**Palletizing robot for bagging halls**

**Who and why**
- Plants that fill bags and stack them on pallets. They run the machine two shifts a day and repair it with their own fitters.
- A four-axis palletizing robot arm on its own floor stand, with a gripper for bags and empty pallets.

**Work**
- Payload 160 kg, gripper included; reach 3.1 m to the tool axis.
- Bags of 50 kg, up to 650 × 320 × 180 mm. Empty pallets of 30 kg, 1,200 × 1,000 mm, lifted by their open ends.
- Pallets stand on the floor anywhere round the machine, centres 2.3 m from its swing axis. Stacks reach 1.8 m.
- Bags stay level and can be laid at any angle.
- 400 bags an hour.

**Fits with**
- Roller conveyor, 850 mm high: 50 mm rollers at 95 mm pitch, bags lengthwise.
- Tool interface ISO 9409-1-160-6-M10, for other grippers.
- Separate controller cabinet with servo amplifiers, fed at 400 V; heavy-duty connectors, sizes 24B and 16B.
- Site supply 480 V three-phase, 13 kW; air at 6 bar.

**Limits**
- Floor space 1.05 × 1.05 m, on concrete.
- Mass up to 2,200 kg.
- Indoors, 0 to 45 °C, abrasive dust.

**Safety and repair**
- Loss of power or air drops neither arm nor load.
- A main axis that overruns at full speed is caught without breaking the structure.
- Fitters can change any motor without taking the arm apart, and reset the axis without instruments.

**Volume and maker**
- 400 a year.
- The maker is a machine builder with machining, sheet-metal, welding, painting and assembly shops. It buys from foundries, forges, moulders, extruders, gear cutters, heat treaters and catalogue suppliers.

## Design

**Where the shoulder goes**

I start from the stack. The bag's underside will hang about 740 mm below the wrist pivot. On a 144 mm pallet the wrist works near 0.89 m; for the top layer of a 1.8 m stack it works near 2.36 m. The middle is 1.63 m, so I put the shoulder at 1.56 m. A welded stand lifts the base to 1.08 m, and its legs leave room for the transformer between 480 and 400 V.

The reach divides into 390 mm from swing to shoulder, 1,240 for the lower arm, 1,310 for the forearm and 160 from wrist pivot to tool axis: 3,100 mm.

**Keeping the bag level without a fifth motor**

A driven wrist would level the bag, but adds a motor, reducer and cables at the far end, and another drive to repair. I use two parallelograms in series instead. A rear link holds a plate at the elbow at a constant angle; an upper link carries that angle to the wrist.

The elbow drive could sit on the lower arm. The shoulder would then carry the payload at 1.24 + 1.31 = 2.55 m, and with the arm's own masses about 11.7 kN m. On the levelled plate, the forearm keeps its angle when the shoulder moves, so everything beyond the elbow counts at 1.24 m only. I estimate 160 kg payload, 80 wrist, 105 forearm, 165 plate and drive, and 15 upper link: 525 × 9.81 × 1.24 = 6.4 kN m. Lower arm and rear link add 1.6. I carry 8.7 kN m to allow for hoses and errors in mass.

The price is the rear link. Its cranks are 599 mm long, but with the arm parked they stand only 14° from the link, a lever of 146 mm. About 4.2 kN m at the elbow then pulls the link with 29 kN. I allow 82 kN in motion, still to be tested. The link's bearings sit in its own eyes, so the pull falls midway between them.

**Four drives**

The shoulder motor gives 53 N m: × 203.5 × 0.85 = 9.2 kN m, and its reducer is rated at 9.0. That leaves 3% over my 8.7. A balancer would ease this, but is another loaded unit to service; I leave it out, but the thin margin stays open until the parts are weighed; if they are heavier, motor and reducer must grow. The 70 N m brake holds 14.2 kN m.

The elbow needs (160 + 80) × 9.81 × 1.31 = 3.1 kN m, plus 0.5 for the forearm. Its 38 N m motor through 159:1 offers more than the reducer's 4.9 kN m rating.

The swing mainly accelerates. At full reach I estimate 3,600 kg m², so the 12 kN m peak gives 3.3 rad/s². It would reach 130°/s in 0.7 s if the motor held that torque up to speed, which is to be tested. A motor on the axis would block the cables, so a pinion drives a hollow reducer beside a 90 mm passage. The tool axis is built likewise. For 160 kg spread over 1.3 m, about 23 kg m², its 760 N m gives 33 rad/s².

All reducers are bought cycloidal units with their own main bearings. O-rings and lip seals close the grease rooms against dust.

**A full turn that still has a stop**

A fixed stop only 50 mm wide, met by a 36 mm dog at 345 mm radius, would cost 14° of swing. I let the dog push a slider along a rod. At the end of the turn it stands 43 mm from its middle position, of the 52 it can travel; beyond that it meets a crush cartridge. At 100 kN over 95 mm this absorbs 9.5 kJ, against about 9.3 kJ in the moving arm. That is only 2% over an estimate: what a motor that still drives would add has to be worked out, and the cartridge enlarged to suit. The elbow has crush blocks for its estimated 2.1 kJ.

The shoulder carries about 4.9 kJ, but its blocks can absorb only 1 kJ at the rear and 2.7 kJ in front before the links meet. The controller must brake it first. As the controller itself can fail, before release the blocks must also be made to stand higher and meet the arm sooner, so that they take all 4.9 kJ and what the arm's weight adds as it sinks into them. How much shoulder travel this costs has to be worked out, and the hole for the shoulder's reset pin, which lines up only at the rear end, must move to suit.

**Iron to the elbow, aluminium beyond**

At 400 a year, patterns for sand castings are worthwhile; welded housings would need many joints and distort round the reducer seats. Base ring, turret, lower arm, elbow cheek, rear link and the elbow's motor flange are ductile iron. Elbow plate, forearm, upper link and wrist housing are A356. A forearm casting of some 65 kg would gain about 100 kg in iron, or 1.2 kN m at the shoulder, more than the drive has spare. Sand asks for 1.2° draft, core openings and stock on machined faces. The basic walls are 20 mm in the turret, 14 in the lower arm and 12 in the forearm.

The rear link's pull crosses the elbow sideways into a forged 42CrMo4 shaft. At 82 kN and 290 mm, its 120 mm journal sees 23.8 kN m / 170 cm³ = 140 MPa. Fatigue at the notch of its 2 mm fillet is still to be calculated. Two taper roller bearings carry it in the cheek.

The stand is sawn steel tube under a laser-cut deck. It is too large for our mills, so eight peel shims level the base ring. Only the motors' encoder caps are moulded.

**The gripper**

The frame is welded aluminium under a loose machined head plate, so welding cannot warp the tool seat. Each jaw has nine 40 mm tines at 95 mm pitch, leaving 55 mm for the 50 mm rollers. Shut, the middle rods stand 329 mm apart at their lower ends, so a 320 mm bag clears. Hooks at both ends reach 42 mm under a 1,200 mm pallet.

A 50 mm cylinder pulls with 990 N at 6 bar, 93 N m at the jaw. I estimate that a bag opens it with 257 N m at full swing and reach, so air alone fails. A spring-applied rod lock adds 188. Without air that lets a 50 kg bag fly at full swing, so before release the lock must be changed for one that holds the 257 N m alone and with reserve: clearly more than 2,000 N × 257 / 188 = 2,730 N. This may take larger cylinders. The model still has the weaker lock, as it still has the low shoulder blocks and the reset pin's hole in its old place. Impulse valves keep their position without current.

**Cables, assembly and service**

The trunk rises 762 mm on the swing axis, so half a turn twists it 236° a metre. The gripper's hoses arch over the wrist and go down the tool axis: 270° over 905 mm, or 298° a metre. They are wearing parts. The connector box leaves with the robot through the deck.

We level the base ring, set turret and swing reducer in it, then fit rear link and lower arm. The elbow unit goes on whole, then the wrist with its motor. The other three motors go in as soon as their axis stands; gripper, harnesses and covers come last.

Each motor unscrews from outside. Its brake leaves with it, so the arm is propped first. Pins through reamed holes reset shoulder, elbow and tool.

**Against the brief**

- Payload: to be tested. On estimated masses the shoulder holds it at rest with 3% to spare. The elbow reducer's main bearings also carry the rear link's pull, and are still to be checked for it. Gripper and bag come to about 115 kg.
- Reach: 3,100 mm with the lower arm level, close to the front end of its travel; to be checked again with the higher shoulder blocks, as is the far side of the stack. Swing: met, 360°. Tool: met, 540°.
- Bags and pallets: sizes met; grip at full swing to be tested, with 281 N m against 257 for a bag and 299 against 177 for a pallet.
- Stack: the far side is within reach at both heights. The near side is to be tested, because shoulder and elbow limit each other.
- 400 bags an hour: to be tested. At full reach and payload, 9 kW lifts at about 50°/s, not the axis's 130.
- Interfaces: met for tool flange, connectors, voltages and 6 bar air. The conveyor's 850 mm puts the wrist at 1.59 m, between the stack's two heights. The tines pass the rollers with only 2.5 mm a side, to be tested on the conveyor. The 13 kW average is to be tested, as the motors total 22.5 kW.
- Floor space: met, 900 × 930 mm of 1,050 × 1,050. Four M20 anchors of 20 kN each tie it to the concrete; their load in an overrun must be calculated before release. Mass: 1,860 kg estimated, of 2,200 allowed, to be weighed.
- Dust and temperature: to be tested. Two shifts a day: not shown until the life of bearings, reducers and cables is calculated.
- Power loss: brakes and locks hold arm and load at rest; a bag at full swing is to be tested. Air loss: a resting load is held, but missed for a bag at full swing, where the lock's 188 N m is short of 257. The hooks' locks alone hold 200 against a pallet's 177.
- Overrun: elbow to be tested; open at the swing until its cartridge is enlarged; missed at the shoulder.
- Motor change: to be tried on the swing motor, which lifts out only with the lower arm forward and must be eased sideways past the rear link's lower bearing. Resetting by pin is met at elbow and tool, and open at the shoulder until its hole has moved; the swing has only its dog and switch, so its accuracy is to be tested.

design.py (build123d, millimetres) builds the pieces and their assembly, and ends with product, the parts list, where each made piece names the folder of its shop programs. Its other words: bodies: what moves as one, the first standing still; joins: how the copies of a body hold; joints: a tree, each at 0 in the pose drawn; stops: copies that meet at the end of a range; loops: pins that close a linkage; couples: gears, screws, belts and cables; followers: pushed along until they touch; order: each copy with the way it comes from, and how far; show: about six seconds of the product at work; stands: false if it is held, hung or bolted down; mounted: what a wall, door or bench holds; yearly: how many are made in a year; spec: the ratings, loads, sizes and flows of such a product; drives: what moves each axis; tools: tool points with their payload; harnesses: wires and cables with their ends, holds and runs, cut to length. Part 1 of 5:

FILE: design.py
"""Four-axis palletizing robot (160 kg, 3.1 m reach) on a welded stand, with a bag gripper and pallet hooks."""

import math
from collections import Counter, namedtuple
from itertools import count

from build123d import *


# ------------------------------------------------------------------ skeleton
# In the arm's frame x points forward, y to the far side and z up. Side views are (x, z).
SWING = 7.5                     # J1, from the side of the stand
SWING_MIDDLE = -45              # the middle of its range points to a corner of the stand
ARM_ANGLE = 142.5               # lower arm, up from level: parked at the rear end of its travel
SHOULDER = (390, 345)
LOWER_ARM = 1240
FOREARM = 1310
TOOL_X = 160                    # wrist pivot to J4
REAR_CRANK = (-550, 238)        # rear link's pivots, from J2 and from J3; the parallelogram stays 14 degrees from flat
UPPER_CRANK = (455, 285)        # upper link's pivots, from J3 and from the wrist pivot
HORN = (SHOULDER[0] + REAR_CRANK[0], SHOULDER[1] + REAR_CRANK[1])
PAYLOAD = 160                   # kg at the flange, gripper included
SHOULDER_RANGE, ELBOW_RANGE = (0, 144), (-124, 12)
OVERRUN = 0.7                   # degrees from the end of a range to its stop

# ------------------------------------------------------------------ shop standards
DRAFT = math.tan(math.radians(1.2))
LEAD_IN = 1
# Cut edges that a hand meets are broken: plate and castings by a chamfer mill, small pieces in the tumbler, larger sheet and sawn ends by brushing
EDGE_CHAMFER, TORCH_CHAMFER, EDGE_BRUSHED, LIP_BRUSHED = 0.5, 1, 0.3, 0.2
Thread = namedtuple("Thread", "pitch drill clear head sunk key")
METRIC = {3: Thread(0.5, 2.5, 3.4, 5.5, 6.5, 2.5), 4: Thread(0.7, 3.3, 4.5, 7, 8, 3), 5: Thread(0.8, 4.2, 5.5, 8.5, 10, 4),
          6: Thread(1, 5, 6.6, 10, 11, 5), 8: Thread(1.25, 6.8, 9, 13, 14, 6), 10: Thread(1.5, 8.5, 11, 16, 18, 8),
          12: Thread(1.75, 10.2, 13.5, 18, 20, 10), 16: Thread(2, 14, 17.5, 24, 26, 14), 20: Thread(2.5, 17.5, 22, 30, 33, 17),
          24: Thread(3, 21, 26, 36, 40, 19)}
Ring = namedtuple("Ring", "count size pcd start")      # a circle of screws

# ------------------------------------------------------------------ drives
Motor = namedtuple("Motor", "name flange plate body pilot ring shaft collar reach key key_top stator brake cap rotor bearing coder end_screw o_ring socket")
BIG = Motor("Motor", 174, 18, 168, 114.3, Ring(4, 12, 200, 45), 35, 28, 59, 10, 20.5, 265, 340, 60, 104, (40, 80, 18), 90, 12, 125, 50)
STRONG = BIG._replace(name="Shoulder motor", rotor=120)      # the same frame round a larger rotor
SMALL = Motor("Wrist motor", 130, 12, 124, 110, Ring(4, 8, 145, 45), 24, 24, 47, 8, 15, 155, 205, 45, 72, (30, 62, 16), 66, 8, 118, 36)
MOTOR_SEAM = 45                 # from the flange's back to the joint between end shield and stator
MOTOR_SEAT_D, PINION_WAY = 256, 84
CAP_WALL, CAP_BAND, CAP_DIMPLE = 3, 1, (6, 18, 0.8)
SOCKET_HEIGHT = 14

# Cycloidal reducers with the motor on their axis
Reducer = namedtuple("Reducer", "flange plate barrel carrier length pilot case_ring out_ring")
SHOULDER_GEAR = Reducer(386, 35, 336, 312, 200, 160, Ring(24, 12, 362, 7.5), Ring(16, 16, 256, 11.25))
ELBOW_GEAR = Reducer(325, 30, 270, 250, 164, 160, Ring(16, 12, 298, 11.25), Ring(12, 16, 205, 15))
DRAW_BOLT_GRIP = 40             # of an input gear, from the end of the motor's shaft

# Hollow cycloidal reducers, driven through a pinion and a centre gear
Hollow = namedtuple("Hollow", "flange plate barrel carrier length pilot tube sleeve gear_bore gear_z gear_width "
                              "module teeth pinion ratio case_ring out_ring gear_ring motor motor_z motor_angle seal tube_top")
SWING_GEAR = Hollow(520, 40, 440, 400, 130, 200, 100, 160, 116, 5, 28, 3, 84, 22, 37.34,
                    Ring(16, 16, 480, 11.25), Ring(12, 16, 340, 15), Ring(6, 8, 138, 0), BIG, 63, 180, (125, 12), 80)
TOOL_GEAR = Hollow(240, 54, 240, 186, 56, 80, 60, 100, 70, 20, 22, 2.5, 74, 30, 31,
                   Ring(6, 12, 212, 30), Ring(8, 10, 125, 22.5), Ring(6, 5, 86, 0), SMALL, 68, 240, (80, 8), 120)

# O-rings shut the grease rooms, inside all screw circles: squeezed by a quarter, in grooves that they fill to three quarters
CORD, GROOVE = 3.55, (5, 2.7)
SWING_O_RING, AXIAL_O_RING = 450, 170
TOOL_O_RING, TOOL_O_RING_Z = (191, 2), 4.4
PORT_O_RING, PORT_SEAT = (18, 2), (22, 1.5)

# Pivots on matched pairs of taper roller bearings (32009, 32011, 32016, 32024), back to back and greased for life
# ISO 355: width is that of the cone and cup that of the cup. Whatever stands beside a cup's narrow face is bored to cage, and so clears cone and rollers.
# The locknut clamps both cones on a spacer that sets their preload. Both cups lie in one bore, between its shoulder and the lip of the cap;
# only the elbow's long eye has a seat at each end, and a cap that touches neither ring. The caps are bedded in liquid gasket, which is not drawn
# A cup's seat is under size by fit: P7 in iron, and R7 or S7 in aluminium, where it still grips 60 K above room temperature.
Pivot = namedtuple("Pivot", "bore outer width cup cage fit first length collar seal fillet gap flange plate spigot hollow ring nut nut_height pitch cap cap_ring eye")
REAR_SHANK, LINK_GAP = 84, 2    # a rear link pin's seat in the horn or in the plate's lug, and the gap to the link
LINK_PIVOT = Pivot(45, 75, 20, 15.5, 72, 0.05, 9, 58, 55, (72, 8), 1, 2, 92, 14, 40, 0, Ring(8, 8, 72, 0), 65, 14, 1.5, 108, Ring(6, 6, 93, 0), 58)
# The rear link pulls 29 kN at rest and 82 kN at most, midway between two bearings that bear 116 kN each
REAR_PIVOT = Pivot(55, 90, 23, 17.5, 86, 0.04, 9, 64, 65, (85, 8), 1.2, REAR_SHANK + LINK_GAP, 112, 12, 0, 0, Ring(8, 8, 92, 0), 75, 14, 2, 124, Ring(6, 6, 109, 0), 66)
WRIST_PIVOT = Pivot(80, 125, 29, 22, 120, 0.08, 49, 143, 95, (120, 12), 1.2, 2, 156, 18, 70, 50, Ring(8, 10, 128, 22.5), 105, 18, 2, 164, Ring(6, 6, 146, 0), 84)
# The elbow's load centres are 239 apart: its inner bearing takes 2.2 times the link's pull, 181 kN at most, and bears 415 kN
ELBOW_PIVOT = Pivot(120, 180, 38, 29, 173, 0.04, 13, 254, 140, (180, 12), 2, 20, 240, 25, 0, 0, ELBOW_GEAR.out_ring, 155, 26, 2, 222, Ring(6, 6, 204, 0), 116)
ROOT_FILLET = 10                # between the elbow shaft and its flange
PIN_SUNK = 12                   # a link pin's flange lies this deep in its lug
PIN_PILOT = 10                  # length of the spigot behind a pin's flange
PIVOT_GAP = LINK_PIVOT.gap + LINK_PIVOT.plate - PIN_SUNK
CAP_PLATE, CAP_SPIGOT = 8, 4
CUP_SHOULDER = 7                # of the elbow's eye
SEAL_FIT = 0.04                 # a lip seal's seat is this much under size
NOSE, NOSE_SEAL = (60, 13), (80, 8)     # the hollow pin runs on through a lip seal in its cap

# ------------------------------------------------------------------ castings
# Outlines are belts round circles (x, z, radius), anticlockwise; a negative radius is a hollow corner.
BASE_D, BASE_T, BASE_POT, BASE_FLOOR, BASE_PARTING = 720, 40, 510, 35, 2
BASE_RING = Ring(8, 20, 640, 22.5)
BASE_SEAT = 5                   # the reducer's seat, above the underside of the flange

TURRET_HALF, TURRET_WALL, WALL_BACK = 270, 20, -170
TURRET_KEEL = [(-215, 20, 30), (315, 20, 30), (410, 30, -25), (561, 136, 25)]
TURRET_TAIL = [(-368, 255, 15), (-363, 76, 20)]
TURRET_SIDE = [*TURRET_KEEL, (*SHOULDER, 196), (208, 476, -25), (45, 280, 170), (-248, 310, -30), *TURRET_TAIL]
TURRET_TUB = [*TURRET_KEEL, (*SHOULDER, -202), (150, 240, 30), *TURRET_TAIL]       # far side
REAR_BAY = [(-225, 60, 20), (110, 60, 20), (110, 405, 20), (45, 282, 143), (-238, 300, -50), (-343, 226, 20), (-343, 96, 20)]
FRONT_BAY = [(180, 60, 20), (325, 60, 20), (538, 150, 18), (538, 620, 18), (180, 620, 20)]
BOSS_BAY = [(344, 80, 20), (544, 158, 15), (549, 220, 13), (*SHOULDER, -188), (344, 136, 20)]       # cores out the wall under the shoulder's boss
SKIRT_R, SKIRT_TOP = 322, 92
SKIRT_BOTTOM = -9               # faced across the parting, where it passes over the slider of the J1 stop
RECESS_D, SHOULDER_MOTOR_Y, SHOULDER_SEAT_Y = 324, -160, -130
HORN_Y, HORN_R = -152, 64       # inner face of the horn's barrel
HORN_WEB = (-206, -154)
HORN_SIDE = [(-196, 275, 18), (135, 428, 14), (95, 506, -62), (*HORN, 54)]
HORN_RIB, HORN_RIB_Y = [(-130, 607, 13), (58, 434, 13)], -220
# Under the roof of the rear bay, a knee leads the rear link's pull from the horn's web on to the shoulder's boss
HORN_KNEE, HORN_KNEE_T = [(-110, 366, 14), (84, 312, -40), (140, 296, 14), (200, 320, 14), (214, 426, 14), (-20, 426, 14)], 32
WINDOW, COVER, COVER_T = (-17, 180, 240, 100), (316, 162), 3       # x, z, length, height
COVER_SCREWS = [(i * 146, j * 69) for i in (-1, 0, 1) for j in (-1, 1)]
OUTLET, OUTLET_PLATE, OUTLET_D = (-100, 306), (104, 76), 32
OUTLET_SCREWS = [(-42, -28), (42, -28), (42, 28), (-32, 20)]
ARM_MID = 80                    # middle plane of the lower arm
SHOULDER_BOSS_R = 202

# Honeycomb crush blocks on steel plates stop J2 and J3, which at full speed carry 4.9 and 2.1 kJ with their rotors. J3's gives at 85 kN, and takes it all in 25 mm.
# J2's gives at 183 kN, and takes 1 kJ at the rear and 2.7 in front before the links meet: the controller's limits must brake J2 first
Buffer = namedtuple("Buffer", "length width height plate pitch")
SHOULDER_BUFFER, ELBOW_BUFFER = Buffer(170, 80, 60, 8, 196), Buffer(100, 56, 54, 12, 34)
BUFFER_SCREW, BUFFER_EAR = 10, 12
# J2: x and top of each shelf in the turret, and the angle at which the lower arm's lug lies flat on its buffer
SHELVES = [(140, 272, ARM_ANGLE - SHOULDER_RANGE[0] + OVERRUN), (570, 140, ARM_ANGLE - SHOULDER_RANGE[1] - OVERRUN)]
SHELF, ARM_LUGS = (88, 228, 45), (110, 80)
# The front shelf runs on to the shoulder's wall, and rises into it in a haunch that clears the reducer's flange
HAUNCH, HAUNCH_R, SHELF_TAPER = [(530, 126, 10), (606, 136, 10), (574, 236, 7)], 86, 0.28
# J3: a tail on the forearm's hub swings between two lugs on the far side of the elbow plate
TAIL, STOP_R, STOP_Y, STOP_LUG = (266, 64), 214, 66, 55
LUG_FILLET, LUG_ROOT_Y, LUG_FOOT_Y, LUG_POCKET_Y = 10, -78, 27, -2
# The foot that joins a lug to the boss on both sides: from the buffer's middle outward, and behind its seat
LUG_FOOT = [(-32, -150, 8), (40, -20, 12), (40, 10, 12), (14, STOP_LUG + 2, 12), (-160, 90, 8)]
LUG_RIB = [(-58, -8, 14), (37, -8, 14)]       # props the front foot on the wing's web and the floor of the boss
LUG_POCKET = [(2, -48, 8), (23, -12, 10), (22, 6, 10), (2, 42, 10), (-24, 46, 8)]      # cores out the rear foot
# Mastering: with the arm parked, a pin goes through a reamed hole on each side of J2, J3 and J4
MASTER_D, SHOULDER_MASTER, MASTER_EAR = 12, (-245, 80), (-60, -38)
ELBOW_MASTER, MASTER_BOSS_Y = (-242, 10), 37
TOOL_MASTER, TOOL_MASTER_D = (106, 0), 6

HUB_R, ARM_HALF, ARM_WALL, HUB_WEB = 195, 110, 14, 40
# Sections of the lower arm: along, front, back, corner chamfer
ARM_ROWS = [(110, -140, 140, 30), (290, -82, 108, 52), (400, -68, 92, 56), (665, -76, 86, 38), (705, -88, 98, 14), (875, -155, 108, 14), (945, -115, 110, 14)]
CORE_HOLES = [(350, 58), (445, 44), (640, 58)]
SIDE_HOLES = [(885, -115), (900, -60), (905, -15), (910, 30)]
CHAMFER_HOLE = 470
CHEEK_Y, CHEEK_EYE_Y, CHEEK_FOOT, CHEEK_PAD = 195, 160, 40, (860, 10)
CHEEK_NEAR, CHEEK_FAR, CHEEK_SCREW = 298, 409, 20
CHEEK_SCREWS = [(x, z) for x in (810, 860, 910) for z in (-35, 55)]
CHEEK_DOWELS = [(810, 10), (910, 10)]
CHEEK_HEEL = [(795, 82, 22), (795, -62, 22)]
CHEEK_FOOT_SIDE = [*CHEEK_HEEL, (930, -120, 22), (930, 84, 22)]
CHEEK_ROOM = [(983, -112, 28), (1124, -184, 40), (1236, -138, 11), (LOWER_ARM, 0, -112), (1143, 92, 12), (983, 60, 28)]
CHEEK_CORE_HOLES = (1030, 1120)
CHEEK_WELL = [(799, 64, 16), (799, -44, 16), (921, -80, 16), (921, 64, 16)]

ELBOW_MOTOR_Y, FLANGE_D, FLANGE_T, FLANGE_WALL, FLANGE_STEP = -150, 346, 46, 22, 2
ELBOW_CASE_Y = ELBOW_MOTOR_Y + FLANGE_WALL
PLATE_Y = ELBOW_CASE_Y + ELBOW_GEAR.plate
PLATE_PARTING, PLATE_BOSS_R, PLATE_STUDS, PLATE_PLUG = 10, 206, [(262, -62, 142), (181, -62, 233)], (180, PLATE_Y + 8, 88)
REAR_WING = [(0, 0, 190), (-455, 252, 54), (*REAR_CRANK, 54)]
REAR_LUG_R, WING_FLOOR = 70, -56
WING_BAY_END = [(-468, 266, 12), (-466, 200, 12)]
REAR_RIB = [(-150, 172, 16), (-110, 190, 22), (-455, 252, 50), (*REAR_CRANK, 50), (-490, 176, 20)]      # on the far side, above the lower arm's sweep
SCALLOPS = [(0, 20), (32, 55), (59, 82), (86, 108)]      # between these angles round the reducer
RIM_PADS = [[(325, 283, 11), (355, 292, 11)], [(392, 160, 11), (412, 182, 11)]]
EAR_NEAR, EAR_FAR, LUG_Y = -10, 30, -84        # front ear and wrist lever; rear lug

FOREARM_NEAR, FOREARM_FAR, FOREARM_WALL, FOREARM_HUB_R, FOREARM_HUB_ROOM = 150, 285, 12, 166, 143
FOREARM_MID, HUMP_NEAR = (FOREARM_NEAR + FOREARM_FAR) / 2, 98
FOREARM_SEAT_Y = ELBOW_CASE_Y + ELBOW_GEAR.length
SHAFT_SEAT_Y = CHEEK_EYE_Y - ELBOW_PIVOT.gap - ELBOW_PIVOT.plate
FOREARM_HUMP = (2, 278, 55)
HUB_FLAT, HUB_FLAT_Y = 127, 92      # lets the upper link pass while the lower J3 buffer crushes
FOREARM_SIDE = [(0, 0, FOREARM_HUB_R), (265, -15, -90), (FOREARM, 0, WRIST_PIVOT.eye + 3), (70, 200, 121), FOREARM_HUMP]
FOREARM_ROOM = [(170, 50, 13), (265, -15, -102), (1230, -58, 13), (FOREARM, 0, -82), (1244, 70, 13), (70, 250, 58), (3, 276, 42), (-80, 161, 16), (0, 0, -157)]
FOREARM_HOLES = [(230, 290), (520, 240), (810, 185), (1080, 135)]       # core holes in the top
WRIST_EYE_Y = FOREARM_MID - WRIST_PIVOT.length / 2

REAR_LINK_MID = LUG_Y - LINK_GAP - REAR_PIVOT.length / 2
REAR_LINK_SIDE = [(0, 0, 52), (170, -30, -100), (855, -164, -200), (LOWER_ARM, 0, 50), (855, -73, 205), (125, 127, 70)]
REAR_LINK_POCKET = [(130, 133, 40), (855, 84, 24)]
UPPER_LINK_MID = EAR_FAR + PIVOT_GAP + LINK_PIVOT.length / 2
UPPER_LINK_BAYS = [(80, 140), (170, FOREARM - 170), (FOREARM - 140, FOREARM - 80)]

WRIST_SEAT_Z, WRIST_BOTTOM, WRIST_TOP, WRIST_R = -4, -10, 72, 130
WRIST_LUG_Y, WRIST_PAD_Y, WRIST_PAD, WRIST_PIN_SUNK = (100, 130), -203, (108, 30, 156, 66), 4
WRIST_MOTOR_SEAT_D = 176
WRIST_BOSS, WRIST_THREAD = (80, 85), 30       # radius and inner face of the boss behind the pin's screws
WRIST_GUSSET = [(48, 2, 10), (110, 2, 10), (110, 58, 10), (30, 58, 10)]       # leads the tool's torque into the lug
LEVER_SIDE = [(236, 20, 20), (284, 18, 22), (330, 45, -20), (*UPPER_CRANK, LINK_PIVOT.eye), (238, 154, 22)]
LEVER_POCKETS = [[(246, 96, 9), (292, 92, 9), (362, 146, 7), (262, 146, 9)], [(272, 174, 7), (388, 172, 7), (420, 205, 10), (345, 222, 9)]]
LEVER_SLOT = (52, 64, 14, 8)    # in the front edge: distance from its foot, length, width, depth
WRIST_PAD_SCREWS = [(x, z) for x in (50, 165) for z in (12, 48)]
TOOL_FLANGE_D, TOOL_FLANGE_T, TOOL_BORE, TOOL_SCREW_SUNK = 236, 20, 52, 11
ISO_RING, ISO_PILOT, ISO_PIN = Ring(6, 10, 160, 0), 100, 10             # ISO 9409-1-160-6-M10

# ------------------------------------------------------------------ stand and transformer
LEG, LEG_WALL, LEG_X, LEG_Y = 120, 8, 375, 390
FOOT, FOOT_X, FOOT_LENGTH, TUBE_WALL = (160, 80), 370, 920, 5
FOOT_WALL, FOOT_CORNER = 10, 15      # hot-finished and thick, as the legs stand on its top wall
CROSS_TUBE, CROSS_Y = (120, 80), 315
RAIL, CORNER_T, CORNER_BEND = (120, 80), 8, 10
DECK_Z, DECK_T, SOLE_T, DECK_HOLE, DECK_BOLT_HOLE = 1050, 10, 20, 520, 26
# No mill takes the welded stand. A laminated shim at each anchor bolt is peeled until all eight lie in one plane within 0.1
SHIM_D, SHIM_T = 70, 2
BASE_Z = DECK_Z + DECK_T + SOLE_T + SHIM_T
TURRET_Z = BASE_Z + BASE_SEAT + SWING_GEAR.length       # seat of the turret on the J1 reducer
LEG_THREADS = [(30, 455), (30, -245), (30, -370)]
PLUG_WELDS = [(-40, 18), (-40, 62)]
BRACE, BRACE_WALL, BRACE_Y, BRACE_RISE, BRACE_LEAN = 50, 4, 352, 250, 32
STRIP = (80, 20)
ANCHOR_HOLE, ANCHOR_PITCH = 22, 520     # for four M20 floor anchors, 20 kN each
SKID, SKID_LENGTH, SKID_PITCH = (50, 20), 620, 340
CASE, CASE_AT, CASE_T, CASE_FLANGE = (490, 540, 485), (-50, -20), 1.5, 30
CASE_SCREW_Z, HOOD_LIP = (-190, 170, 222), 32
LOUVRE_PANEL, LOUVRE, LOUVRE_PITCH, LOUVRES = (350, 430), (90, 10, 5), (100, 16), (3, 22)      # across and up
LOUVRE_RISE = 18                # the field stands above the panel's middle
LOUVRE_SCREWS = [(i * 165, j * 195) for i in (-1, 1) for j in (-1, 1)]
TRANSFORMER_PITCH = 240
FLOOR_LIP, FLOOR_GAP, FLOOR_SLOT, FLOOR_SLOT_PITCH, FLOOR_SLOTS = 15, 0.5, (90, 6), (20, 110), (14, 4)      # finger-safe, IP2X
RISER, RISER_AT, RISER_WALL, RISER_CORNER, RISER_COVER_T = (200, 150, 120), (-50, 0), 8, 12, 2
RISER_COVER_SCREWS = [(i * 80, j * (RISER[2] - RISER_WALL) / 2) for i in (-1, 1) for j in (-1, 1)]
RISER_STUDS = [(i * 60, j * 58) for i in (-1, 1) for j in (-1, 1)]

# ------------------------------------------------------------------ boxes on the wrist
WRIST_PLATE_T = 6
WRIST_PLATE = [(-205, -35, 8), (228, -35, 8), (228, 232, 8), (-120, 232, 8), (-120, 318, 8), (-205, 318, 8)]
BOX, BOX_AT, BOX_T, LID_RIM = (305, 258, 128), (42, 88), 1.5, 20
VALVES, VALVES_AT = (72, 372, 200), (-168, 133)
VALVE_SCREWS = [(0, -140), (0, 160)]
SIDE_GLANDS = [-70 + 26 * k for k in range(6)]
FLOOR_GLANDS = [-85 + 26 * k for k in range(8)]
GLAND_HEIGHT = 70
LID_SCREWS = (-120, 120)
BOX_EAR, BOX_EAR_T, BOX_EAR_Y, BOX_EAR_HOLE = (20, 32, 16), 2, 103, 12       # reach, width and height of a mounting ear
BOARD, BOARD_AT, BOARD_HOLES, STANDOFF = (100, 120, 1.6), (-10, 45), (88, 108), 12

# ------------------------------------------------------------------ gripper, from the face of the tool flange
HEAD, HEAD_CORNER = (190, 240, 20), 20       # the corners are cut to pass under the wrist's lug
COLUMN, COLUMN_TOP, SPINE_TOP = (140, 20), -HEAD[2], -400
COLUMN_Y, COLUMN_MID = HEAD[1] / 2 - COLUMN[1], (HEAD[1] - COLUMN[1]) / 2        # inner face and middle
HEAD_SCREW_X, M8_SUNK = (-39, -13, 13, 39), 9
SPINE, SPINE_WALL, SPINE_LENGTH = (100, 50), 8, 1230
YOKE_BAR, YOKE_Z, YOKE_BLOCK, YOKE_BLOCK_X, YOKE_SCREW_X = (400, 20, 50), -55, (80, 200, 40), 205, 182
COLUMN_SCREW_X, YOKE_SCREW_Z = 56, 12
FOOT_HEIGHT, FOOT_PITCH, PIN_D = 40, 46, 12
JAW_PIVOT, JAW_TILTS, JAW_SHUT, JAW_OPEN = (232, -325), (12, 5), 12, -44      # shut and open: the ends of the cylinder's stroke
ROD_D, ROD_WALL, ROD_PITCH, ROD_TOP, ROD_BOTTOM = 40, 4, 380, 145, -230
JAW_RAIL, JAW_RAIL_WALL, JAW_RAIL_Z, UPRIGHT, UPRIGHT_Y = 35, 4, 70, (30, 15), 190
FORK_T, FORK_TOP, FORK_BOTTOM, TINE, TINES, TINE_RISE = 6, -130, -346, (40, 176), 9, 90
HOOD_SIZE, HOOD_T, HOOD_SCREWS = (280, 730, 165), 5, [(x, y) for x in (-20, 20) for y in (-335, -250, 250, 335)]
LUG, PLATE_T = (62.5, 34), 12      # from the pin to the root, and the width there
CYLINDER_Y, CYLINDER_X = 55, 205
HOOK_PIVOT, HOOK_SWING, HINGE_BLOCK = (645, -440), 90, (152, 60, 60)
POST, POST_WALL, POST_TOP, POST_BOTTOM, HOOK_TIE_Z = 45, 4, 25, -405, -100
HOOK_TIE, HOOK_LUG_Z, HOOK_FOOT_Z = (30, 3), -70, -340
HOOK_BAR, CLAW_X, CLAW_PITCH, CLAW_SCREW_Z = (680, 35, 5), 277.5, 65, 20
CLAW, CLAW_NOSE = (90, 110, 25), 30     # it reaches 65 past the posts, under the deck of a 1200 pallet
Ram = namedtuple("Ram", "bore outside rod length stroke shortest lock swivel")
# Air shuts a jaw with 93 N m and the rod lock holds 188 more; a bag opens it with 34 at rest, and with 257 at full swing and reach
JAW_RAM = Ram(50, 56, 20, 340, 100, 406.7, 50, 180)
# Air shuts a hook with 99 N m and the rod lock holds 200 more; a pallet opens it with 177 at full swing and reach
HOOK_RAM = Ram(50, 56, 20, 320, 150, 383.6, 50, -90)
BUSH_D, BUSH_FLANGE, SIDE_PLAY = 14, 2, 0.5
SEAT_WASHER = 4                 # hard seat for the shoulder of a pivot screw


# ================================================================== construction aids
def near(x, y, z):
    """A face that looks to the near side; its sketch is the side view."""
    return Plane((x, y, z), x_dir=(1, 0, 0), z_dir=(0, -1, 0))


def far(x, y, z):
    return Plane((x, y, z), x_dir=(1, 0, 0), z_dir=(0, 1, 0))


def top(x, y, z):
    return Plane((x, y, z), x_dir=(1, 0, 0), z_dir=(0, 0, 1))


def under(x, y, z):
    return Plane((x, y, z), x_dir=(1, 0, 0), z_dir=(0, 0, -1))


def front(x, y, z):
    return Plane((x, y, z), x_dir=(0, 1, 0), z_dir=(1, 0, 0))


def back(x, y, z):
    return Plane((x, y, z), x_dir=(0, -1, 0), z_dir=(-1, 0, 0))


def polar(radius, angle):
    return radius * math.cos(math.radians(angle)), radius * math.sin(math.radians(angle))


def around(ring):
    return PolarLocations(ring.pcd / 2, ring.count, ring.start)


ON_FLOOR = (Align.CENTER, Align.CENTER, Align.MIN)


def belt(circles, inset=0):
    """The outline of a belt laid round circles (x, y, radius), drawn in by inset."""
    circles = [(Vector(x, y), r - inset) for x, y, r in circles]
    if len(circles) == 1:
        return Wire.make_circle(circles[0][1], Plane(circles[0][0]))
    normals = [math.degrees(math.atan2((b - a).Y, (b - a).X) - math.acos((ra - rb) / (b - a).length))
               for (a, ra), (b, rb) in zip(circles, circles[1:] + circles[:1])]
    edges = []
    for k, (centre, r) in enumerate(circles):
        come, go = normals[k - 1], normals[k]
        sweep = (go - come) % 360 if r > 0 else -((come - go) % 360)
        if r:
            edges.append(Edge.make_three_point_arc(*(centre + Vector(polar(r, come + sweep * f)) for f in (0, 0.5, 1))))
        onward, next_r = circles[(k + 1) % len(circles)]
        edges.append(Edge.make_line(centre + Vector(polar(r, go)), onward + Vector(polar(next_r, go))))
    return Wire(edges)


def rounds(corners):
    """The circles that round the corners (x, y, radius) of an anticlockwise polygon."""
    points, circles = [Vector(x, y) for x, y, _ in corners], []
    for k, (_, _, r) in enumerate(corners):
        a, b = (points[k - 1] - points[k]).normalized(), (points[(k + 1) % len(points)] - points[k]).normalized()
        centre = points[k] + (a + b) * (r / abs(a.cross(b).Z))
        circles.append((centre.X, centre.Y, math.copysign(r, b.cross(a).Z)))
    return circles


def oblong(x, y, length, height, r):
    return [(x + i * (length / 2 - r), y + j * (height / 2 - r), r) for i, j in ((-1, -1), (1, -1), (1, 1), (-1, 1))]


def slab(circles, y0, y1, parting, edges=(0, 0)):
    """A side outline from y0 to y1 that narrows away from the parting by the draft; edges: radii at its two faces."""
    levels = [y0, *([parting] if y0 < parting < y1 else []), y1]
    solid = Solid.make_loft([near(0, y, 0) * belt(circles, abs(y - parting) * DRAFT) for y in levels], ruled=True)
    for radius, end in zip(edges, (0, -1)):
        if radius:
            solid = solid.fillet(radius, solid.faces().sort_by(Axis.Y)[end].edges())
    return solid


def pocket(circles, mouth, floor, radius=6):
    """A drafted pocket along y, with a rounded floor."""
    return slab(circles, min(mouth, floor), max(mouth, floor), mouth, (0, radius) if mouth < floor else (radius, 0))


def octagon(x, y0, y1, z0, z1, chamfer, radius):
    """A box section across x with rounded chamfers, ridged along its parting for draft."""
    mid, lean = (y0 + y1) / 2, ((y1 - y0) / 2 - chamfer) * DRAFT * 1.3
    lower = [(y0, z0 + chamfer, radius), (y0 + chamfer, z0 + lean, radius), (mid, z0, 0), (y1 - chamfer, z0 + lean, radius), (y1, z0 + chamfer, radius)]
    upper = [(y, z0 + z1 - z, r) for y, z, r in reversed(lower)]
    return front(x, 0, 0) * belt(rounds(lower + upper))


def turned(profile):
    """A body of revolution about z through points (diameter, z); a third number rounds the corner."""
    section = Face(Wire.make_polygon([(d / 2, 0, z) for d, z, *_ in profile]))
    for d, z, radius in (corner for corner in profile if len(corner) == 3):
        section = section.fillet_2d(radius, [section.vertices().sort_by_distance((d / 2, 0, z))[0]])
    return Solid.revolve(section, 360, Axis.Z)


def ring_of(inside, outside, z0, z1):
    return turned([(inside, z0), (outside, z0), (outside, z1), (inside, z1)])


def drilled(d, depth, above=0):
    add(ring_of(0, d, -depth, above), mode=Mode.SUBTRACT)


def bored(d, depth, lead_in=LEAD_IN):
    """A seat with its lead-in."""
    add(turned([(0, 0), (d + 2 * lead_in, 0), (d, -lead_in), (d, -depth), (0, -depth)]), mode=Mode.SUBTRACT)


def grooved(bore):
    """The face groove for an O-ring of this bore, which leans on its outer wall."""
    add(ring_of(bore + 2 * (CORD - GROOVE[0]), bore + 2 * CORD, -GROOVE[1], 0), mode=Mode.SUBTRACT)


def tapped(size, depth):
    """A blind thread, drilled three pitches deeper."""
    d, bottom = METRIC[size].drill, depth + 3 * METRIC[size].pitch
    add(turned([(0, 1), (size, 1), (size, -depth), (d, -depth), (d, -bottom), (0, -bottom - 0.3 * d)]), mode=Mode.SUBTRACT)


def dowelled(d, depth, run_out=2):
    """A blind reamed hole, with the drill's run-out under it."""
    drill, bottom = d - 0.25, depth + run_out
    add(turned([(0, 0), (d, 0), (d, -depth), (drill, -depth), (drill, -bottom), (0, -bottom - 0.3 * drill)]), mode=Mode.SUBTRACT)


def counterbored(size, sunk, depth, above=0):
    t = METRIC[size]
    add(turned([(0, above), (t.sunk, above), (t.sunk, -sunk), (t.clear, -sunk), (t.clear, -depth), (0, -depth)]), mode=Mode.SUBTRACT)


def flat_face(part, plane):
    """The face of a piece that lies in this plane, round its origin."""
    faces = part.faces().filter_by(plane).filter_by(lambda face: abs(plane.to_local_coords(face.center()).Z) < 0.001)
    return min(faces, key=lambda face: (face.center() - plane.origin).length)


def rims(part, *planes):
    return [edge for plane in planes for edge in flat_face(part, plane).outer_wire().edges()]


def mouths(part, *planes):
    """The edges of the holes in these flat faces."""
    return [edge for plane in planes for wire in flat_face(part, plane).inner_wires() for edge in wire.edges()]


def eye_rims(part, p, face):
    """Both faced rims of a pivot's eye. The face's normal points into the eye."""
    return rims(part, face, face.offset(p.length))


def cut_edges(sheet, thickness):
    """Where the cut meets both sides of a sheet, bent or flat. Round holes stay square, for their screws and clinch studs."""
    cuts = sheet.faces().filter_by(lambda face: 2 * face.area / face.outer_wire().length < thickness and len(face.edges()) > 3)
    edges = [edge for face in cuts for edge in face.edges()]
    return [edge for edge, faces in Counter(edges).items() if faces == 1]


def bearing_places(p):
    """Where the two bearings of a pivot begin, from the sealed face of its eye."""
    return p.first, p.length - CAP_SPIGOT - p.width


def bearing_seats(p, face):
    """The eye of a pivot: the seats of seal and cups, and the threads of the cap. The face's normal points into the eye."""
    first, second = bearing_places(p)
    sealed, capped = (first + p.width, second) if p is ELBOW_PIVOT else (first + p.width - p.cup,) * 2
    with Locations(face.reverse()):
        bored(p.seal[0] - SEAL_FIT, sealed)
    with Locations(face.offset(p.length)):
        bored(p.outer - p.fit, p.length - capped)
        if p.cage > p.seal[0]:
            drilled(p.cage, p.length - first)
        with around(p.cap_ring):
            tapped(p.cap_ring.size, 15)


def shank_seat(face):
    """The bore that a rear link pin passes through, and the screw circle of its flange."""
    with Locations(face):
        bored(REAR_PIVOT.collar, REAR_SHANK)
        with around(REAR_PIVOT.ring):
            tapped(REAR_PIVOT.ring.size, 21)


def pin_seat(p, face, sunk, thread, through=0):
    """Recess, pilot hole and screw circle for the flange of a pivot pin."""
    with Locations(face):
        bored(p.flange + 1, sunk, EDGE_CHAMFER)
    with Locations(face.offset(-sunk)):
        bored(p.spigot, through or 12)
        with around(p.ring):
            if thread:
                tapped(p.ring.size, thread)
            else:
                drilled(p.ring.size, through)


def box_tube(width, height, wall, corner=None):
    corner = corner or 2 * wall
    with BuildSketch() as section:
        RectangleRounded(width, height, corner)
        RectangleRounded(width - 2 * wall, height - 2 * wall, corner - wall, mode=Mode.SUBTRACT)
    return section.sketch


def channel(width, height, t, radius=None):
    """The section of sheet bent up on both sides; the usual inside radius is one thickness."""
    w, r = width / 2, radius or t
    return Face(belt(rounds([(-w, height, 0), (-w, 0, r + t), (w, 0, r + t), (w, height, 0), (w - t, height, 0), (w - t, t, r), (t - w, t, r), (t - w, height, 0)])))


def pan(length, width, height, t, closed=False):
    """A sheet with four flanges. Closed corners meet edge to edge."""
    with BuildPart() as sheet:
        extrude(Plane.XZ * channel(length, height, t), width / 2 - 2 * t - 1, both=True)
        extrude(Plane.YZ * channel(width, height, t), length / 2 - 2 * t - 1, both=True)
        if closed:
            with Locations((0, 0, 2 * t + 1)):
                with GridLocations(length - t, 0, 2, 1):
                    Box(t, width - 2 * t - 0.4, height - 2 * t - 1, align=ON_FLOOR)
                with GridLocations(0, width - t, 1, 2):
                    Box(length - 2 * t - 0.4, t, height - 2 * t - 1, align=ON_FLOOR)
    return sheet.part


BACKLASH = 0.15


def gear_outline(module, teeth):
    """Involute spur teeth of 20 degrees, the first on +x."""
    pitch_r, pressure = module * teeth / 2, math.radians(20)
    base, root, tip = pitch_r * math.cos(pressure), pitch_r - 1.25 * module, pitch_r + module

    def half(r):
        roll = math.acos(min(base / r, 1))
        return math.degrees((math.pi * module / 2 - BACKLASH) / (2 * pitch_r) + math.tan(pressure) - pressure - math.tan(roll) + roll)

    start = max(base, root)
    radii, edges = (start, start + 0.4 * (tip - start), tip), []
    for k in range(teeth):
        a, step = k * 360 / teeth, 360 / teeth
        for way in (-1, 1):
            edges.append(Edge.make_three_point_arc(*(polar(r, a + way * half(r)) for r in radii)))
            if root < base:
                edges.append(Edge.make_line(polar(root, a + way * half(root)), polar(base, a + way * half(base))))
        edges.append(Edge.make_three_point_arc(*(polar(tip, a + way * half(tip)) for way in (-1, 0, 1))))
        edges.append(Edge.make_three_point_arc(polar(root, a + half(root)), polar(root, a + step / 2), polar(root, a + step - half(root))))
    return Face(Wire(edges))


def motor_axis(g):
    return polar(g.module * (g.teeth + g.pinion) / 2, g.motor_angle)


# ================================================================== fittings and cable holds
ISO_PIN_AT = polar(ISO_RING.pcd / 2, 30)
DOG_R, DOG_Z, DOG, DOG_LUG = 345, 0, (36, 26, 24), (345, 18, 110, 40)       # DOG: across flats, height, thread
DOG_STUD, DOG_LUG_HALF, DOG_LUG_HOLE = 22, 35, (382, 14)
# J1 turns a full circle, so its stop has lost motion: the dog pushes a slider along a rod, against one of two crush cartridges.
# Arm, payload and rotor bring 9.3 kJ at full reach and speed; a cartridge takes 100 kN over 95 mm, and is then replaced
STOP = Rot(0, 0, SWING_MIDDLE)
STOP_ROD_D, STOP_ROD_X, STOP_ROD_Z = 35, -342, 35
SLIDER, SLIDER_BORE, SLIDER_PLAY, SLIDER_TRAVEL = (70, 80, 50), 35.3, 1, 52      # width, height, length along the rod
CARTRIDGE = (36, 64, 135)       # bore, outside, length
STOP_BLOCK_T, STOP_EAR, STOP_PIN, STOP_SUNK = 60, 45, 20, 15       # the screws are sunk, as the dog passes over them
STOP_HALF = SLIDER[2] / 2 + SLIDER_TRAVEL + CARTRIDGE[2]
STOP_ROD_LENGTH = 2 * STOP_HALF - 3     # screwed to one ear, and floating in the other
STOP_SCREWS = [(x, side * y) for side in (-1, 1) for x, y in ((-278, 178), (-222, 212))]
ZONE_ANGLE, ZONE_R, ZONE_HOLE = 225, 332, 21
ZONE_SWITCH = Rot(0, 0, ZONE_ANGLE) * Pos(ZONE_R, 0, 0)
SWITCH_SCREWS = [(0, -32), (0, 32)]
# Grease goes into the roofs of the J1 and J4 gear rooms, and leaves at the bottom of the reducers
SWING_GREASE, SWING_DRAIN = polar(74, 60), under(0, 82, -SWING_GEAR.length - 6)
TOOL_GREASE, TOOL_DRAIN = polar(70, 65), Plane((*polar(TOOL_GEAR.flange / 2 - 0.5, 60), -44), z_dir=(*polar(1, 60), 0))
FACE_GREASE = [(0, 108), (0, -108)]
BATTERY_AT, INLET_AT = (-160, 166), (-212, 95)
HOOD_STUD, END_STUD, SIDE_STUD, SKID_EARTH_Y = (150, 130), (205, 160), (-130, 410), -180      # earth points
CORE_TOP, FUSES_X, FUSE_PITCH, EARTH_BAR_X, EARTH_BAR_PITCH = 368, -150, 66, 52, 134          # on the transformer
BATTERY_SCREWS = [(0, -82), (0, 82)]
# The connector box ends the arm's harness. Off its four studs, it goes with the robot through the hole in the deck.
# In its top: two M12 sockets, the fuse, the air inlet, and the clamp of the trunk on the axis of J1
AUX_SOCKETS = [top(-20, side * 45, RISER[2] / 2) for side in (-1, 1)]
AIR_INLET, BATTERY_FUSE = (top(-62, side * 45, RISER[2] / 2) for side in (-1, 1))
TRUNK, TRUNK_FACE, TRUNK_CLAMP, TRUNK_SCREWS = 37, top(-RISER_AT[0], -RISER_AT[1], RISER[2] / 2), (76, 28), Ring(4, 5, 84, 45)
# In its back: the controller's sockets, in heavy-duty bulkhead housings of sizes 24B and 16B, each on four M4 screws
Housing = namedtuple("Housing", "face flange body window pitch")
POWER_HOUSING = Housing(Plane((-RISER[0] / 2, 0, -26), x_dir=(0, 0, 1), z_dir=(-1, 0, 0)), 140, 120, 108, 130)
SIGNAL_HOUSING = Housing(Plane((-RISER[0] / 2, 0, 26), x_dir=(0, 0, 1), z_dir=(-1, 0, 0)), 113, 93, 82, 103)
HOUSING_WIDTH, HOUSING_PITCH, HOUSING_T, WINDOW_WIDTH, WINDOW_CORNER = 43, 32, 4, 35, 7
# What the housings hold: the socket, the place along it, the length
INSERTS = {"Power insert": ("Power", -2, 73), "Brake insert": ("Power", 42, 14), "Earth rail": ("Power", -44, 10), "Signal insert": ("Signal", 0, 76)}
INSERT_WIDTH, INSERT_DEPTH = 30, 9
BACKSHELL, BACKSHELL_AT = (18, 42, 70), 8       # bore of its gland, outside and length; how far behind the socket's flange it begins
COUPLING, KEY = 40, (3, 2)      # of the M40 connectors; each pair has its key at another angle
KEYING = {"Bulkhead socket": 0, "Inlet socket": 80, "Outlet socket": 200}

# Clips on studs: the casting, the face (its x runs along the cable), stand-off, bundle, and the wall if the thread goes through
Clip = namedtuple("Clip", "host face height bundle through")
ARM_NEAR, ARM_FAR, LINK_WEB = ARM_MID - ARM_HALF, ARM_MID + ARM_HALF, REAR_LINK_MID - 8
TRUNK_STANDOFF = SHELVES[0][0] - SHELF[0] // 2
CLIPS = {
    "trunk": Clip("Turret", Plane((TRUNK_STANDOFF, 0, 261), x_dir=(0, 0, 1), z_dir=(-1, 0, 0)), TRUNK_STANDOFF, TRUNK, 0),
    "tub": Clip("Turret", top(30, 257, 265), 70, 23, 0),
    "arm": Clip("Lower arm", far(410, ARM_FAR, 12), 70, 23, 16),
    "cheek": Clip("Elbow cheek", far(944, CHEEK_FAR, 10), 50, 23, 0),
    "fore1": Clip("Forearm", far(380, FOREARM_FAR, 150), 170, 23, 14),
    "fore2": Clip("Forearm", far(720, FOREARM_FAR, 100).rotated((0, 9, 0)), 70, 23, 14),
    "fore3": Clip("Forearm", far(980, FOREARM_FAR, 55).rotated((0, 9, 0)), 70, 23, 14),
    "link1": Clip("Rear link", near(400, LINK_WEB, 120), 100, 35, 16),
    "link2": Clip("Rear link", near(850, LINK_WEB, 84), 100, 35, 16),
    "plate": Clip("Elbow plate", near(-260, WING_FLOOR, 180), 180, 35, 0),
    "lug": Clip("Wrist housing", Plane((-80.8, -115, -14), x_dir=(0, -1, -0.4), z_dir=(-1, 0, 0)), 50, 16, 0),
    "leads": Clip("Wrist plate", top(211, 221, WRIST_PLATE_T), 15, 11, WRIST_PLATE_T),
    "column": Clip("Column plate", Plane((0, COLUMN_Y, -200), x_dir=(0, 0, -1), z_dir=(0, -1, 0)), 100, 28, 20),
    "hook": Clip("Column plate", front(COLUMN[0] / 2, COLUMN_MID, -290), 15, 14, 0),
}


def clip_faces(host):
    return [clip.face for clip in CLIPS.values() if clip.host == host]


def clip_holes(host):
    for clip in CLIPS.values():
        if clip.host == host:
            with Locations(clip.face):
                if clip.through:
                    drilled(8, clip.through)
                else:
                    tapped(8, 15)


# ================================================================== castings
# Each skin is the casting's outside; stock is what the pattern adds to the faces that are machined.
def base_ring_skin(stock=0):
    lean, pot, way = BASE_T * DRAFT, SWING_GEAR.barrel + 20, SWING_GEAR.pilot / 2 - 5
    with BuildPart() as skin:
        with BuildSketch(Plane.XZ):
            add(Face(belt(rounds([
                (way, BASE_PARTING, 0), (way + lean, BASE_SEAT - BASE_FLOOR - 2, 4), (BASE_POT / 2 - lean, BASE_SEAT - BASE_FLOOR - 2, 8), (BASE_POT / 2, BASE_PARTING - 0.5, 3),
                (DECK_HOLE / 2 + 16.5, BASE_PARTING - 0.5, 2), (DECK_HOLE / 2 + 18 + stock, -stock, 0), (BASE_D / 2 - stock * DRAFT, -stock, 0), (BASE_D / 2 + BASE_PARTING * DRAFT, BASE_PARTING, 0),
                (BASE_D / 2 - lean, BASE_T + 1, 4), (pot / 2 + lean, BASE_T + 1, 4), (pot / 2, BASE_SEAT - 2.5, 4),
                (SWING_GEAR.carrier / 2 + 2.5, BASE_SEAT - 2.5, 3), (SWING_GEAR.carrier / 2 - stock, BASE_SEAT + stock, 0), (way + 0.2, BASE_SEAT + stock, 0)]))))
        revolve(axis=Axis.Z)
        if stock:       # the flange's top carries the J1 stop and the zone switch
            inside, outside = pot + 2 * (lean + 4), BASE_D - 2 * (lean + 4)
            add(top(0, 0, BASE_T + 1) * turned([(inside, 0), (outside, 0), (outside - stock, stock), (inside + stock, stock)]))
    return skin.part


def make_base_ring():
    with BuildPart() as ring:
        add(base_ring_skin())
        with Locations(top(0, 0, BASE_SEAT)):
            bored(SWING_GEAR.pilot, 10)
        with Locations(under(0, 0, BASE_SEAT - BASE_FLOOR - 2)), around(SWING_GEAR.out_ring):
            counterbored(SWING_GEAR.out_ring.size, 2, BASE_FLOOR + 2)
        with Locations(top(0, 0, BASE_T + 1)):
            with around(BASE_RING):
                drilled(40, 1)
                drilled(METRIC[BASE_RING.size].clear, BASE_T + 1)
            with Locations(ZONE_SWITCH):
                drilled(ZONE_HOLE, BASE_T + 1)
                with Locations(*SWITCH_SCREWS):
                    tapped(5, 12)
            with Locations(STOP), Locations(*STOP_SCREWS):
                tapped(16, 26)
    return ring.part


def turret_skin(stock=0):
    with BuildPart() as skirt:
        with BuildSketch(Plane.XZ):
            add(Face(belt(rounds([(0, -20, 0), (SKIRT_R, -20, 0), (SKIRT_R, SKIRT_TOP - 32, 25), (TURRET_HALF - 10, SKIRT_TOP, 0), (0, SKIRT_TOP, 0)]))))
        revolve(axis=Axis.Z)
        add(slab(oblong(0, 88, 800, 200, 20), -340, 340, 0), mode=Mode.INTERSECT)
    with BuildPart() as skin:
        add(slab([(x, z, r - 1) for x, z, r in TURRET_SIDE], -TURRET_HALF, WALL_BACK, 0, (8, 0)))
        add(slab(TURRET_TUB, WALL_BACK - 2, TURRET_HALF, 0, (0, 8)))
        add(skirt.part)
        # seat of the shoulder reducer, and the recess of its motor
        add(slab([(*SHOULDER, SHOULDER_BOSS_R)], WALL_BACK - 5, SHOULDER_SEAT_Y + stock, 0))
        add(slab([(380, 150, 20), (568, 145, 14), (*SHOULDER, 192)], WALL_BACK - 5, SHOULDER_SEAT_Y - 4, 0))
        add(pocket([(*SHOULDER, RECESS_D / 2)], -TURRET_HALF - 1, SHOULDER_MOTOR_Y + 4, 8), mode=Mode.SUBTRACT)
        add(slab([(*SHOULDER, MOTOR_SEAT_D / 2)], SHOULDER_MOTOR_Y - stock, SHOULDER_MOTOR_Y + 8, 0))
        # horn of the rear link
        add(slab(HORN_SIDE, *HORN_WEB, 0, (7, 5)))
        add(slab(HORN_RIB, HORN_RIB_Y, HORN_WEB[0] + 10, 0, (6, 0)))
        add(slab([(*HORN, HORN_R)], HORN_Y - REAR_SHANK - stock, HORN_Y + stock, 0))
        # lug of the switch dog
        add(slab(oblong(*DOG_LUG, 8), -DOG_LUG_HALF, DOG_LUG_HALF, 0, (5, 5)))
    return skin.part


def skirt_room(past=0):
    return turned([(0, 47 - past), (590 + past, 47 - past), (590 + past, 56 + past), (490, 78 + past), (0, 78 + past)]) & Solid.make_box(200 + 2 * past, 640, 90, top(-100 - past, -320, 0))

def turret_room(stock=0):
    """The two bays of the tub, round the housing of the J1 gears"""
    x, y = motor_axis(SWING_GEAR)
    inside = TURRET_HALF - TURRET_WALL
    with BuildPart() as housing:
        extrude(Face(belt([(0, 0, 155), (x, y, 70)])), SWING_GEAR.motor_z - 5)
        fillet(housing.faces().sort_by(Axis.Z)[-1].edges(), 4)
        with BuildSketch():
            Circle(85)
            with Locations((x, y)):
                RectangleRounded(BIG.flange, BIG.flange, 16)
        extrude(amount=SWING_GEAR.motor_z + stock)
    with BuildPart() as room:
        add(slab(REAR_BAY, -inside, inside, 0, (10, 10)))
        add(slab(FRONT_BAY, SHOULDER_SEAT_Y + 8, inside, 0, (10, 10)))
        add(slab([(183, 63, 20), (322, 63, 20), (546, 156, 16), (552, 226, 14), (*SHOULDER, -186), (180, 250, 16)], -inside, WALL_BACK - 18, 0, (8, 0)))
        add(slab(BOSS_BAY, WALL_BACK - 40, WALL_BACK + 2, 0, (0, 8)))
        add(slab([(184, 64, 20), (321, 64, 20), (420, 110, 16), (*SHOULDER, 4 - SHOULDER_BOSS_R), (178, 262, 14)], WALL_BACK - 30, 0, 0))
        extrude(top(x, y, 225) * Face(belt(oblong(0, 0, 254, 300, 20))), 70)      # opening for the swing motor
        # way of the shoulder motor's cables, from the rear bay into the recess
        add(slab([(100, 66, 20), (200, 66, 20), (235, 190, 16), (*SHOULDER, -182), (194, 418, 14), (100, 400, 20)], 2 - inside, WALL_BACK - 16, 0))
        add(slab(oblong(328, 172, 80, 90, 15), -256, -190, 0))
        add(skirt_room())
        add(housing.part, mode=Mode.SUBTRACT)
    return room.part


def turret_casting(stock=0):
    with BuildPart() as casting:
        add(turret_skin(stock))
        add(turret_room(stock), mode=Mode.SUBTRACT)
        add(slab(HORN_KNEE, HORN_WEB[1] - HORN_KNEE_T, HORN_WEB[1], 0, (5, 5)))
        # gusset between the shoulder's wall and the tub, its mastering ear, and the shelves of the two buffers
        extrude(front(133, 0, 0) * Face(belt(rounds([(WALL_BACK - 5, 250, 0), (-45, 250, 0), (-45, 300, 20), (WALL_BACK - 5, 435, 0)]))), 24)
        x, z = SHOULDER[0] + SHOULDER_MASTER[0], SHOULDER[1] + SHOULDER_MASTER[1]
        add(slab([(x, 270, 24), (x, z, 18)], *MASTER_EAR, 0))
        (rear, high, _), (fore, low, _), half = *SHELVES, SHELF[0] / 2
        corners = [(rear - half, high, 3), (rear - half, high - SHELF[2] / 2, 8), (rear, high - 1.5 * SHELF[2], 8), (rear + half, high - SHELF[2] / 2, 8), (rear + half, high, 3)]
        extrude(near(0, ARM_MID, 0) * Face(belt(rounds(corners))), SHELF[1] / 2, both=True)
        corners = [(fore + half + 4, low + 12, 8), (fore - half, low + 12, 8), (fore - 3.5 * half, low - 1.5 * SHELF[2], 8), (fore - 3.5 * half, low - 2 * SHELF[2], 8), (fore + half + 4, low - SHELF[2], 12)]
        (x0, z0, _), (x1, z1, _) = corners[-2:]     # the underside rises with the haunch, so that the wall stays even
        rise = Plane((x1, ARM_MID - SHELF[1] / 2, z1 - 2), z_dir=((z0 - z1) / (x1 - x0), SHELF_TAPER, 1))
        add([slab(rounds(corners), SHOULDER_SEAT_Y - 8, ARM_MID + SHELF[1] / 2, 0).split(rise), slab(HAUNCH, SHOULDER_SEAT_Y - 10, 0, 0)])
        root, end, crown = SHOULDER_SEAT_Y + 4, ARM_MID + SHELF[1] / 2 + 6, low + 2 * HAUNCH_R
        seat = rounds([(root, low, HAUNCH_R), (end, low, 0), (end, crown, 0), (root, crown, 0)])
        extrude(front(fore - SHELF[0], 0, 0) * Face(belt(seat)), 2 * SHELF[0], mode=Mode.SUBTRACT)
        add(pocket(oblong(*WINDOW, 20), -TURRET_HALF - 1, TURRET_WALL + 1 - TURRET_HALF, 0), mode=Mode.SUBTRACT)
    return casting.part


def gear_room(g, floor):
    """The cored chamber of a centre gear and its pinion, above the reducer's seat"""
    with BuildPart() as room:
        wheels = [(0, 0, g.module * (g.teeth + 2) / 2 + 6), (*motor_axis(g), g.module * (g.pinion + 2) / 2 + 8)]
        extrude(top(0, 0, floor) * Face(belt(wheels)), g.gear_z + g.gear_width + 3 - floor)
    return room.part


def reducer_seals():
    """Seats for the O-rings behind a reducer: one round its input, one round each grease port."""
    grooved(AXIAL_O_RING)
    with Locations(*FACE_GREASE):
        drilled(*PORT_SEAT)


def make_turret():
    (x, z), g = SHOULDER, SWING_GEAR
    with BuildPart() as turret:
        add(turret_casting())
        add(gear_room(g, -20), mode=Mode.SUBTRACT)
        with Locations(under(0, 0, SKIRT_BOTTOM)):
            drilled(BASE_D, 0, above=20)
        # J1: reducer from below, motor and tube seal from above
        with Locations(under(0, 0, 0)):
            drilled(g.flange + 4, 0, above=20)
            bored(g.barrel, 6)
            grooved(SWING_O_RING)
            with around(g.case_ring):
                tapped(g.case_ring.size, 24)
        with Locations(top(0, 0, g.motor_z)):
            bored(*g.seal)
            drilled(g.tube + 6, 30)
            with Locations(motor_axis(g)):
                bored(BIG.pilot, 8)
                drilled(PINION_WAY, 30)
                grooved(BIG.o_ring)
                with around(BIG.ring):
                    tapped(BIG.ring.size, 15)
            with Locations(SWING_GREASE):
                drilled(10, 30)
        # J2: motor in the recess, reducer on the inside
        with Locations(near(x, SHOULDER_MOTOR_Y, z)):
            bored(BIG.pilot, 30)
            grooved(BIG.o_ring)
            with around(BIG.ring):
                drilled(BIG.ring.size, 30)
            with Locations(*FACE_GREASE):
                drilled(10, 30)
        with Locations(far(x, SHOULDER_SEAT_Y, z)):
            bored(SHOULDER_GEAR.pilot, 5)
            reducer_seals()
            with around(SHOULDER_GEAR.case_ring):
                tapped(SHOULDER_GEAR.case_ring.size, 24)
        horn = near(HORN[0], HORN_Y - REAR_SHANK, HORN[1])
        chamfer(rims(turret.part, horn, horn.offset(-REAR_SHANK), far(x, SHOULDER_SEAT_Y, z)), EDGE_CHAMFER)
        shank_seat(horn)
        with Locations(far(x + SHOULDER_MASTER[0], MASTER_EAR[1], z + SHOULDER_MASTER[1])):
            drilled(MASTER_D, MASTER_EAR[1] - MASTER_EAR[0])
        with Locations(near(WINDOW[0], -TURRET_HALF, WINDOW[1])), Locations(*COVER_SCREWS):
            tapped(6, 12)
        with Locations(near(OUTLET[0], -TURRET_HALF, OUTLET[1])):
            drilled(OUTLET_D + 18, TURRET_WALL + 12)
            with Locations(*OUTLET_SCREWS):
                tapped(6, 12)
        with Locations(under(DOG_R, 0, DOG_Z)):
            drilled(DOG[0] + 8, 0, above=12)
            tapped(DOG[2], DOG_STUD + 5)
        with Locations(near(DOG_LUG_HOLE[0], -DOG_LUG_HALF, DOG_LUG_HOLE[1])):
            tapped(8, 10)
        with Locations(*(top(px, ARM_MID, pz) for px, pz, _ in SHELVES)), GridLocations(0, SHOULDER_BUFFER.pitch, 1, 2):
            tapped(BUFFER_SCREW, 20)
        clip_holes("Turret")
    return turret.part


def lower_arm_skin(stock=0):
    y0, y1, seat = ARM_MID - ARM_HALF, ARM_MID + ARM_HALF, SHOULDER_SEAT_Y + SHOULDER_GEAR.length
    with BuildPart() as skin:
        add(Solid.make_loft([octagon(x, y0, y1, z0, z1, chamfer, 14) for x, z0, z1, chamfer in ARM_ROWS], ruled=True))
        add(slab(oblong(500, 0, 2 * (ARM_ROWS[-1][0] - 501), 500, 20), y0 - 9, y1 + 9, ARM_MID), mode=Mode.INTERSECT)
        add(slab([(0, 0, HUB_R)], y0 - 4, y1 + 4, ARM_MID, (10, 14)))
        for (x, z, angle), height in zip(SHELVES, ARM_LUGS):        # lugs for the buffers
            x, z, half = x - SHOULDER[0], z + SHOULDER_BUFFER.height - SHOULDER[1], SHELF[0] / 2
            add(Rot(0, angle, 0) * slab(oblong(x, z + height / 2, 2 * half, height, 8), y0 + 6, y1 - 6, ARM_MID, (4, 4)))
        add(Rot(0, ARM_ANGLE, 0) * slab([(*SHOULDER_MASTER, 20)], y0 - 3, ARM_MID, ARM_MID))
        add(pocket([(0, 0, SHOULDER_GEAR.barrel / 2 + 9)], y0 - 5, seat + 5, 8), mode=Mode.SUBTRACT)
        add(slab([(0, 0, SHOULDER_GEAR.carrier / 2)], seat - stock, seat + 8, ARM_MID))
        add(pocket([(0, 0, HUB_R - 22)], y1 + 5, seat + HUB_WEB + 2, 20), mode=Mode.SUBTRACT)
        add(slab(oblong(*CHEEK_PAD, 166, 160, 20), y1 - 5, CHEEK_Y + stock, ARM_MID))
    return skin.part


def lower_arm_room(past=0):
    """The core, with its necks through the front and the top."""
    y0, y1, rows = ARM_MID - ARM_HALF + ARM_WALL, ARM_MID + ARM_HALF - ARM_WALL, [(165, -122, 130, 37), *ARM_ROWS[1:-1], (922, -124, 109, 14)]
    with BuildPart() as room:
        add(Solid.make_loft([octagon(x, y0, y1, z0 + ARM_WALL, z1 - ARM_WALL, max(chamfer - 8, 14), 12) for x, z0, z1, chamfer in rows], ruled=True))
        add(slab([(0, 0, HUB_R - 2)], y0 - 1, y1 + 1, ARM_MID), mode=Mode.SUBTRACT)
        with Locations((880, y1, 0)):
            Box(220, 64, 400, mode=Mode.SUBTRACT)      # thick wall for the screws of the cheek
        with Locations((910, y0, 0)):
            Box(90, 30, 400, mode=Mode.SUBTRACT)
        add(Rot(0, ARM_ANGLE, 0) * slab([(*SHOULDER_MASTER, 18)], y0 - 1, y0 + 18, ARM_MID), mode=Mode.SUBTRACT)
        for x, d in CORE_HOLES:
            with Locations(under(x, ARM_MID, 0)):
                Cylinder(d / 2, 90 + past, align=ON_FLOOR)
        with Locations(front(900, ARM_MID, 0)):
            Cylinder(40, 50 + past, align=ON_FLOOR)
    return room.part


def arm_jig_faces():
    """The mastering hole; then the equipment threads in the near side, in the front lug and in the front chamfer."""
    (x0, z0, _, c0), (x1, z1, _, c1) = ARM_ROWS[2:4]
    a, b = Vector(x0, ARM_NEAR + c0 / 2, z0 + c0 / 2), Vector(x1, ARM_NEAR + c1 / 2, z1 + c1 / 2)
    x, z, angle = SHELVES[1]
    lug = near(x - SHOULDER[0] + 25, ARM_NEAR + 6, z + SHOULDER_BUFFER.height - SHOULDER[1] + 22)
    return [Plane(Rot(0, ARM_ANGLE, 0) * near(SHOULDER_MASTER[0], ARM_NEAR - 3, SHOULDER_MASTER[1]).location), *(near(x, ARM_NEAR, z) for x, z in SIDE_HOLES),
            Plane(Rot(0, angle, 0) * lug.location), Plane(a + (b - a) * ((CHAMFER_HOLE - x0) / (x1 - x0)), z_dir=(b - a).cross(Vector(0, -1, 1)))]


def make_lower_arm():
    seat = SHOULDER_SEAT_Y + SHOULDER_GEAR.length
    with BuildPart() as arm:
        add(lower_arm_skin())
        add(lower_arm_room(), mode=Mode.SUBTRACT)
        chamfer(rims(arm.part, far(CHEEK_PAD[0], CHEEK_Y, CHEEK_PAD[1])), EDGE_CHAMFER)
        with Locations(near(0, seat, 0)):
            bored(SHOULDER_GEAR.pilot, HUB_WEB + 2)
        web = far(0, seat + HUB_WEB + 2, 0)
        chamfer(mouths(arm.part, web), EDGE_CHAMFER)
        with Locations(web), around(SHOULDER_GEAR.out_ring):
            counterbored(SHOULDER_GEAR.out_ring.size, 2, HUB_WEB + 2)
        with Locations(*(far(x, CHEEK_Y, z) for x, z in CHEEK_SCREWS)):
            tapped(CHEEK_SCREW, 34)
        with Locations(*(far(x, CHEEK_Y, z) for x, z in CHEEK_DOWELS)):
            dowelled(12, 20)
        master, *blind, through = arm_jig_faces()
        with Locations(master):
            dowelled(MASTER_D, 20, 0.5)
        with Locations(*blind):
            tapped(12, 15)
            bored(12, 2, EDGE_CHAMFER)
        with Locations(through):
            drilled(12, 2 * ARM_WALL)
        clip_holes("Lower arm")
    return arm.part


CHEEK_PARTING = (CHEEK_NEAR + CHEEK_FAR) / 2
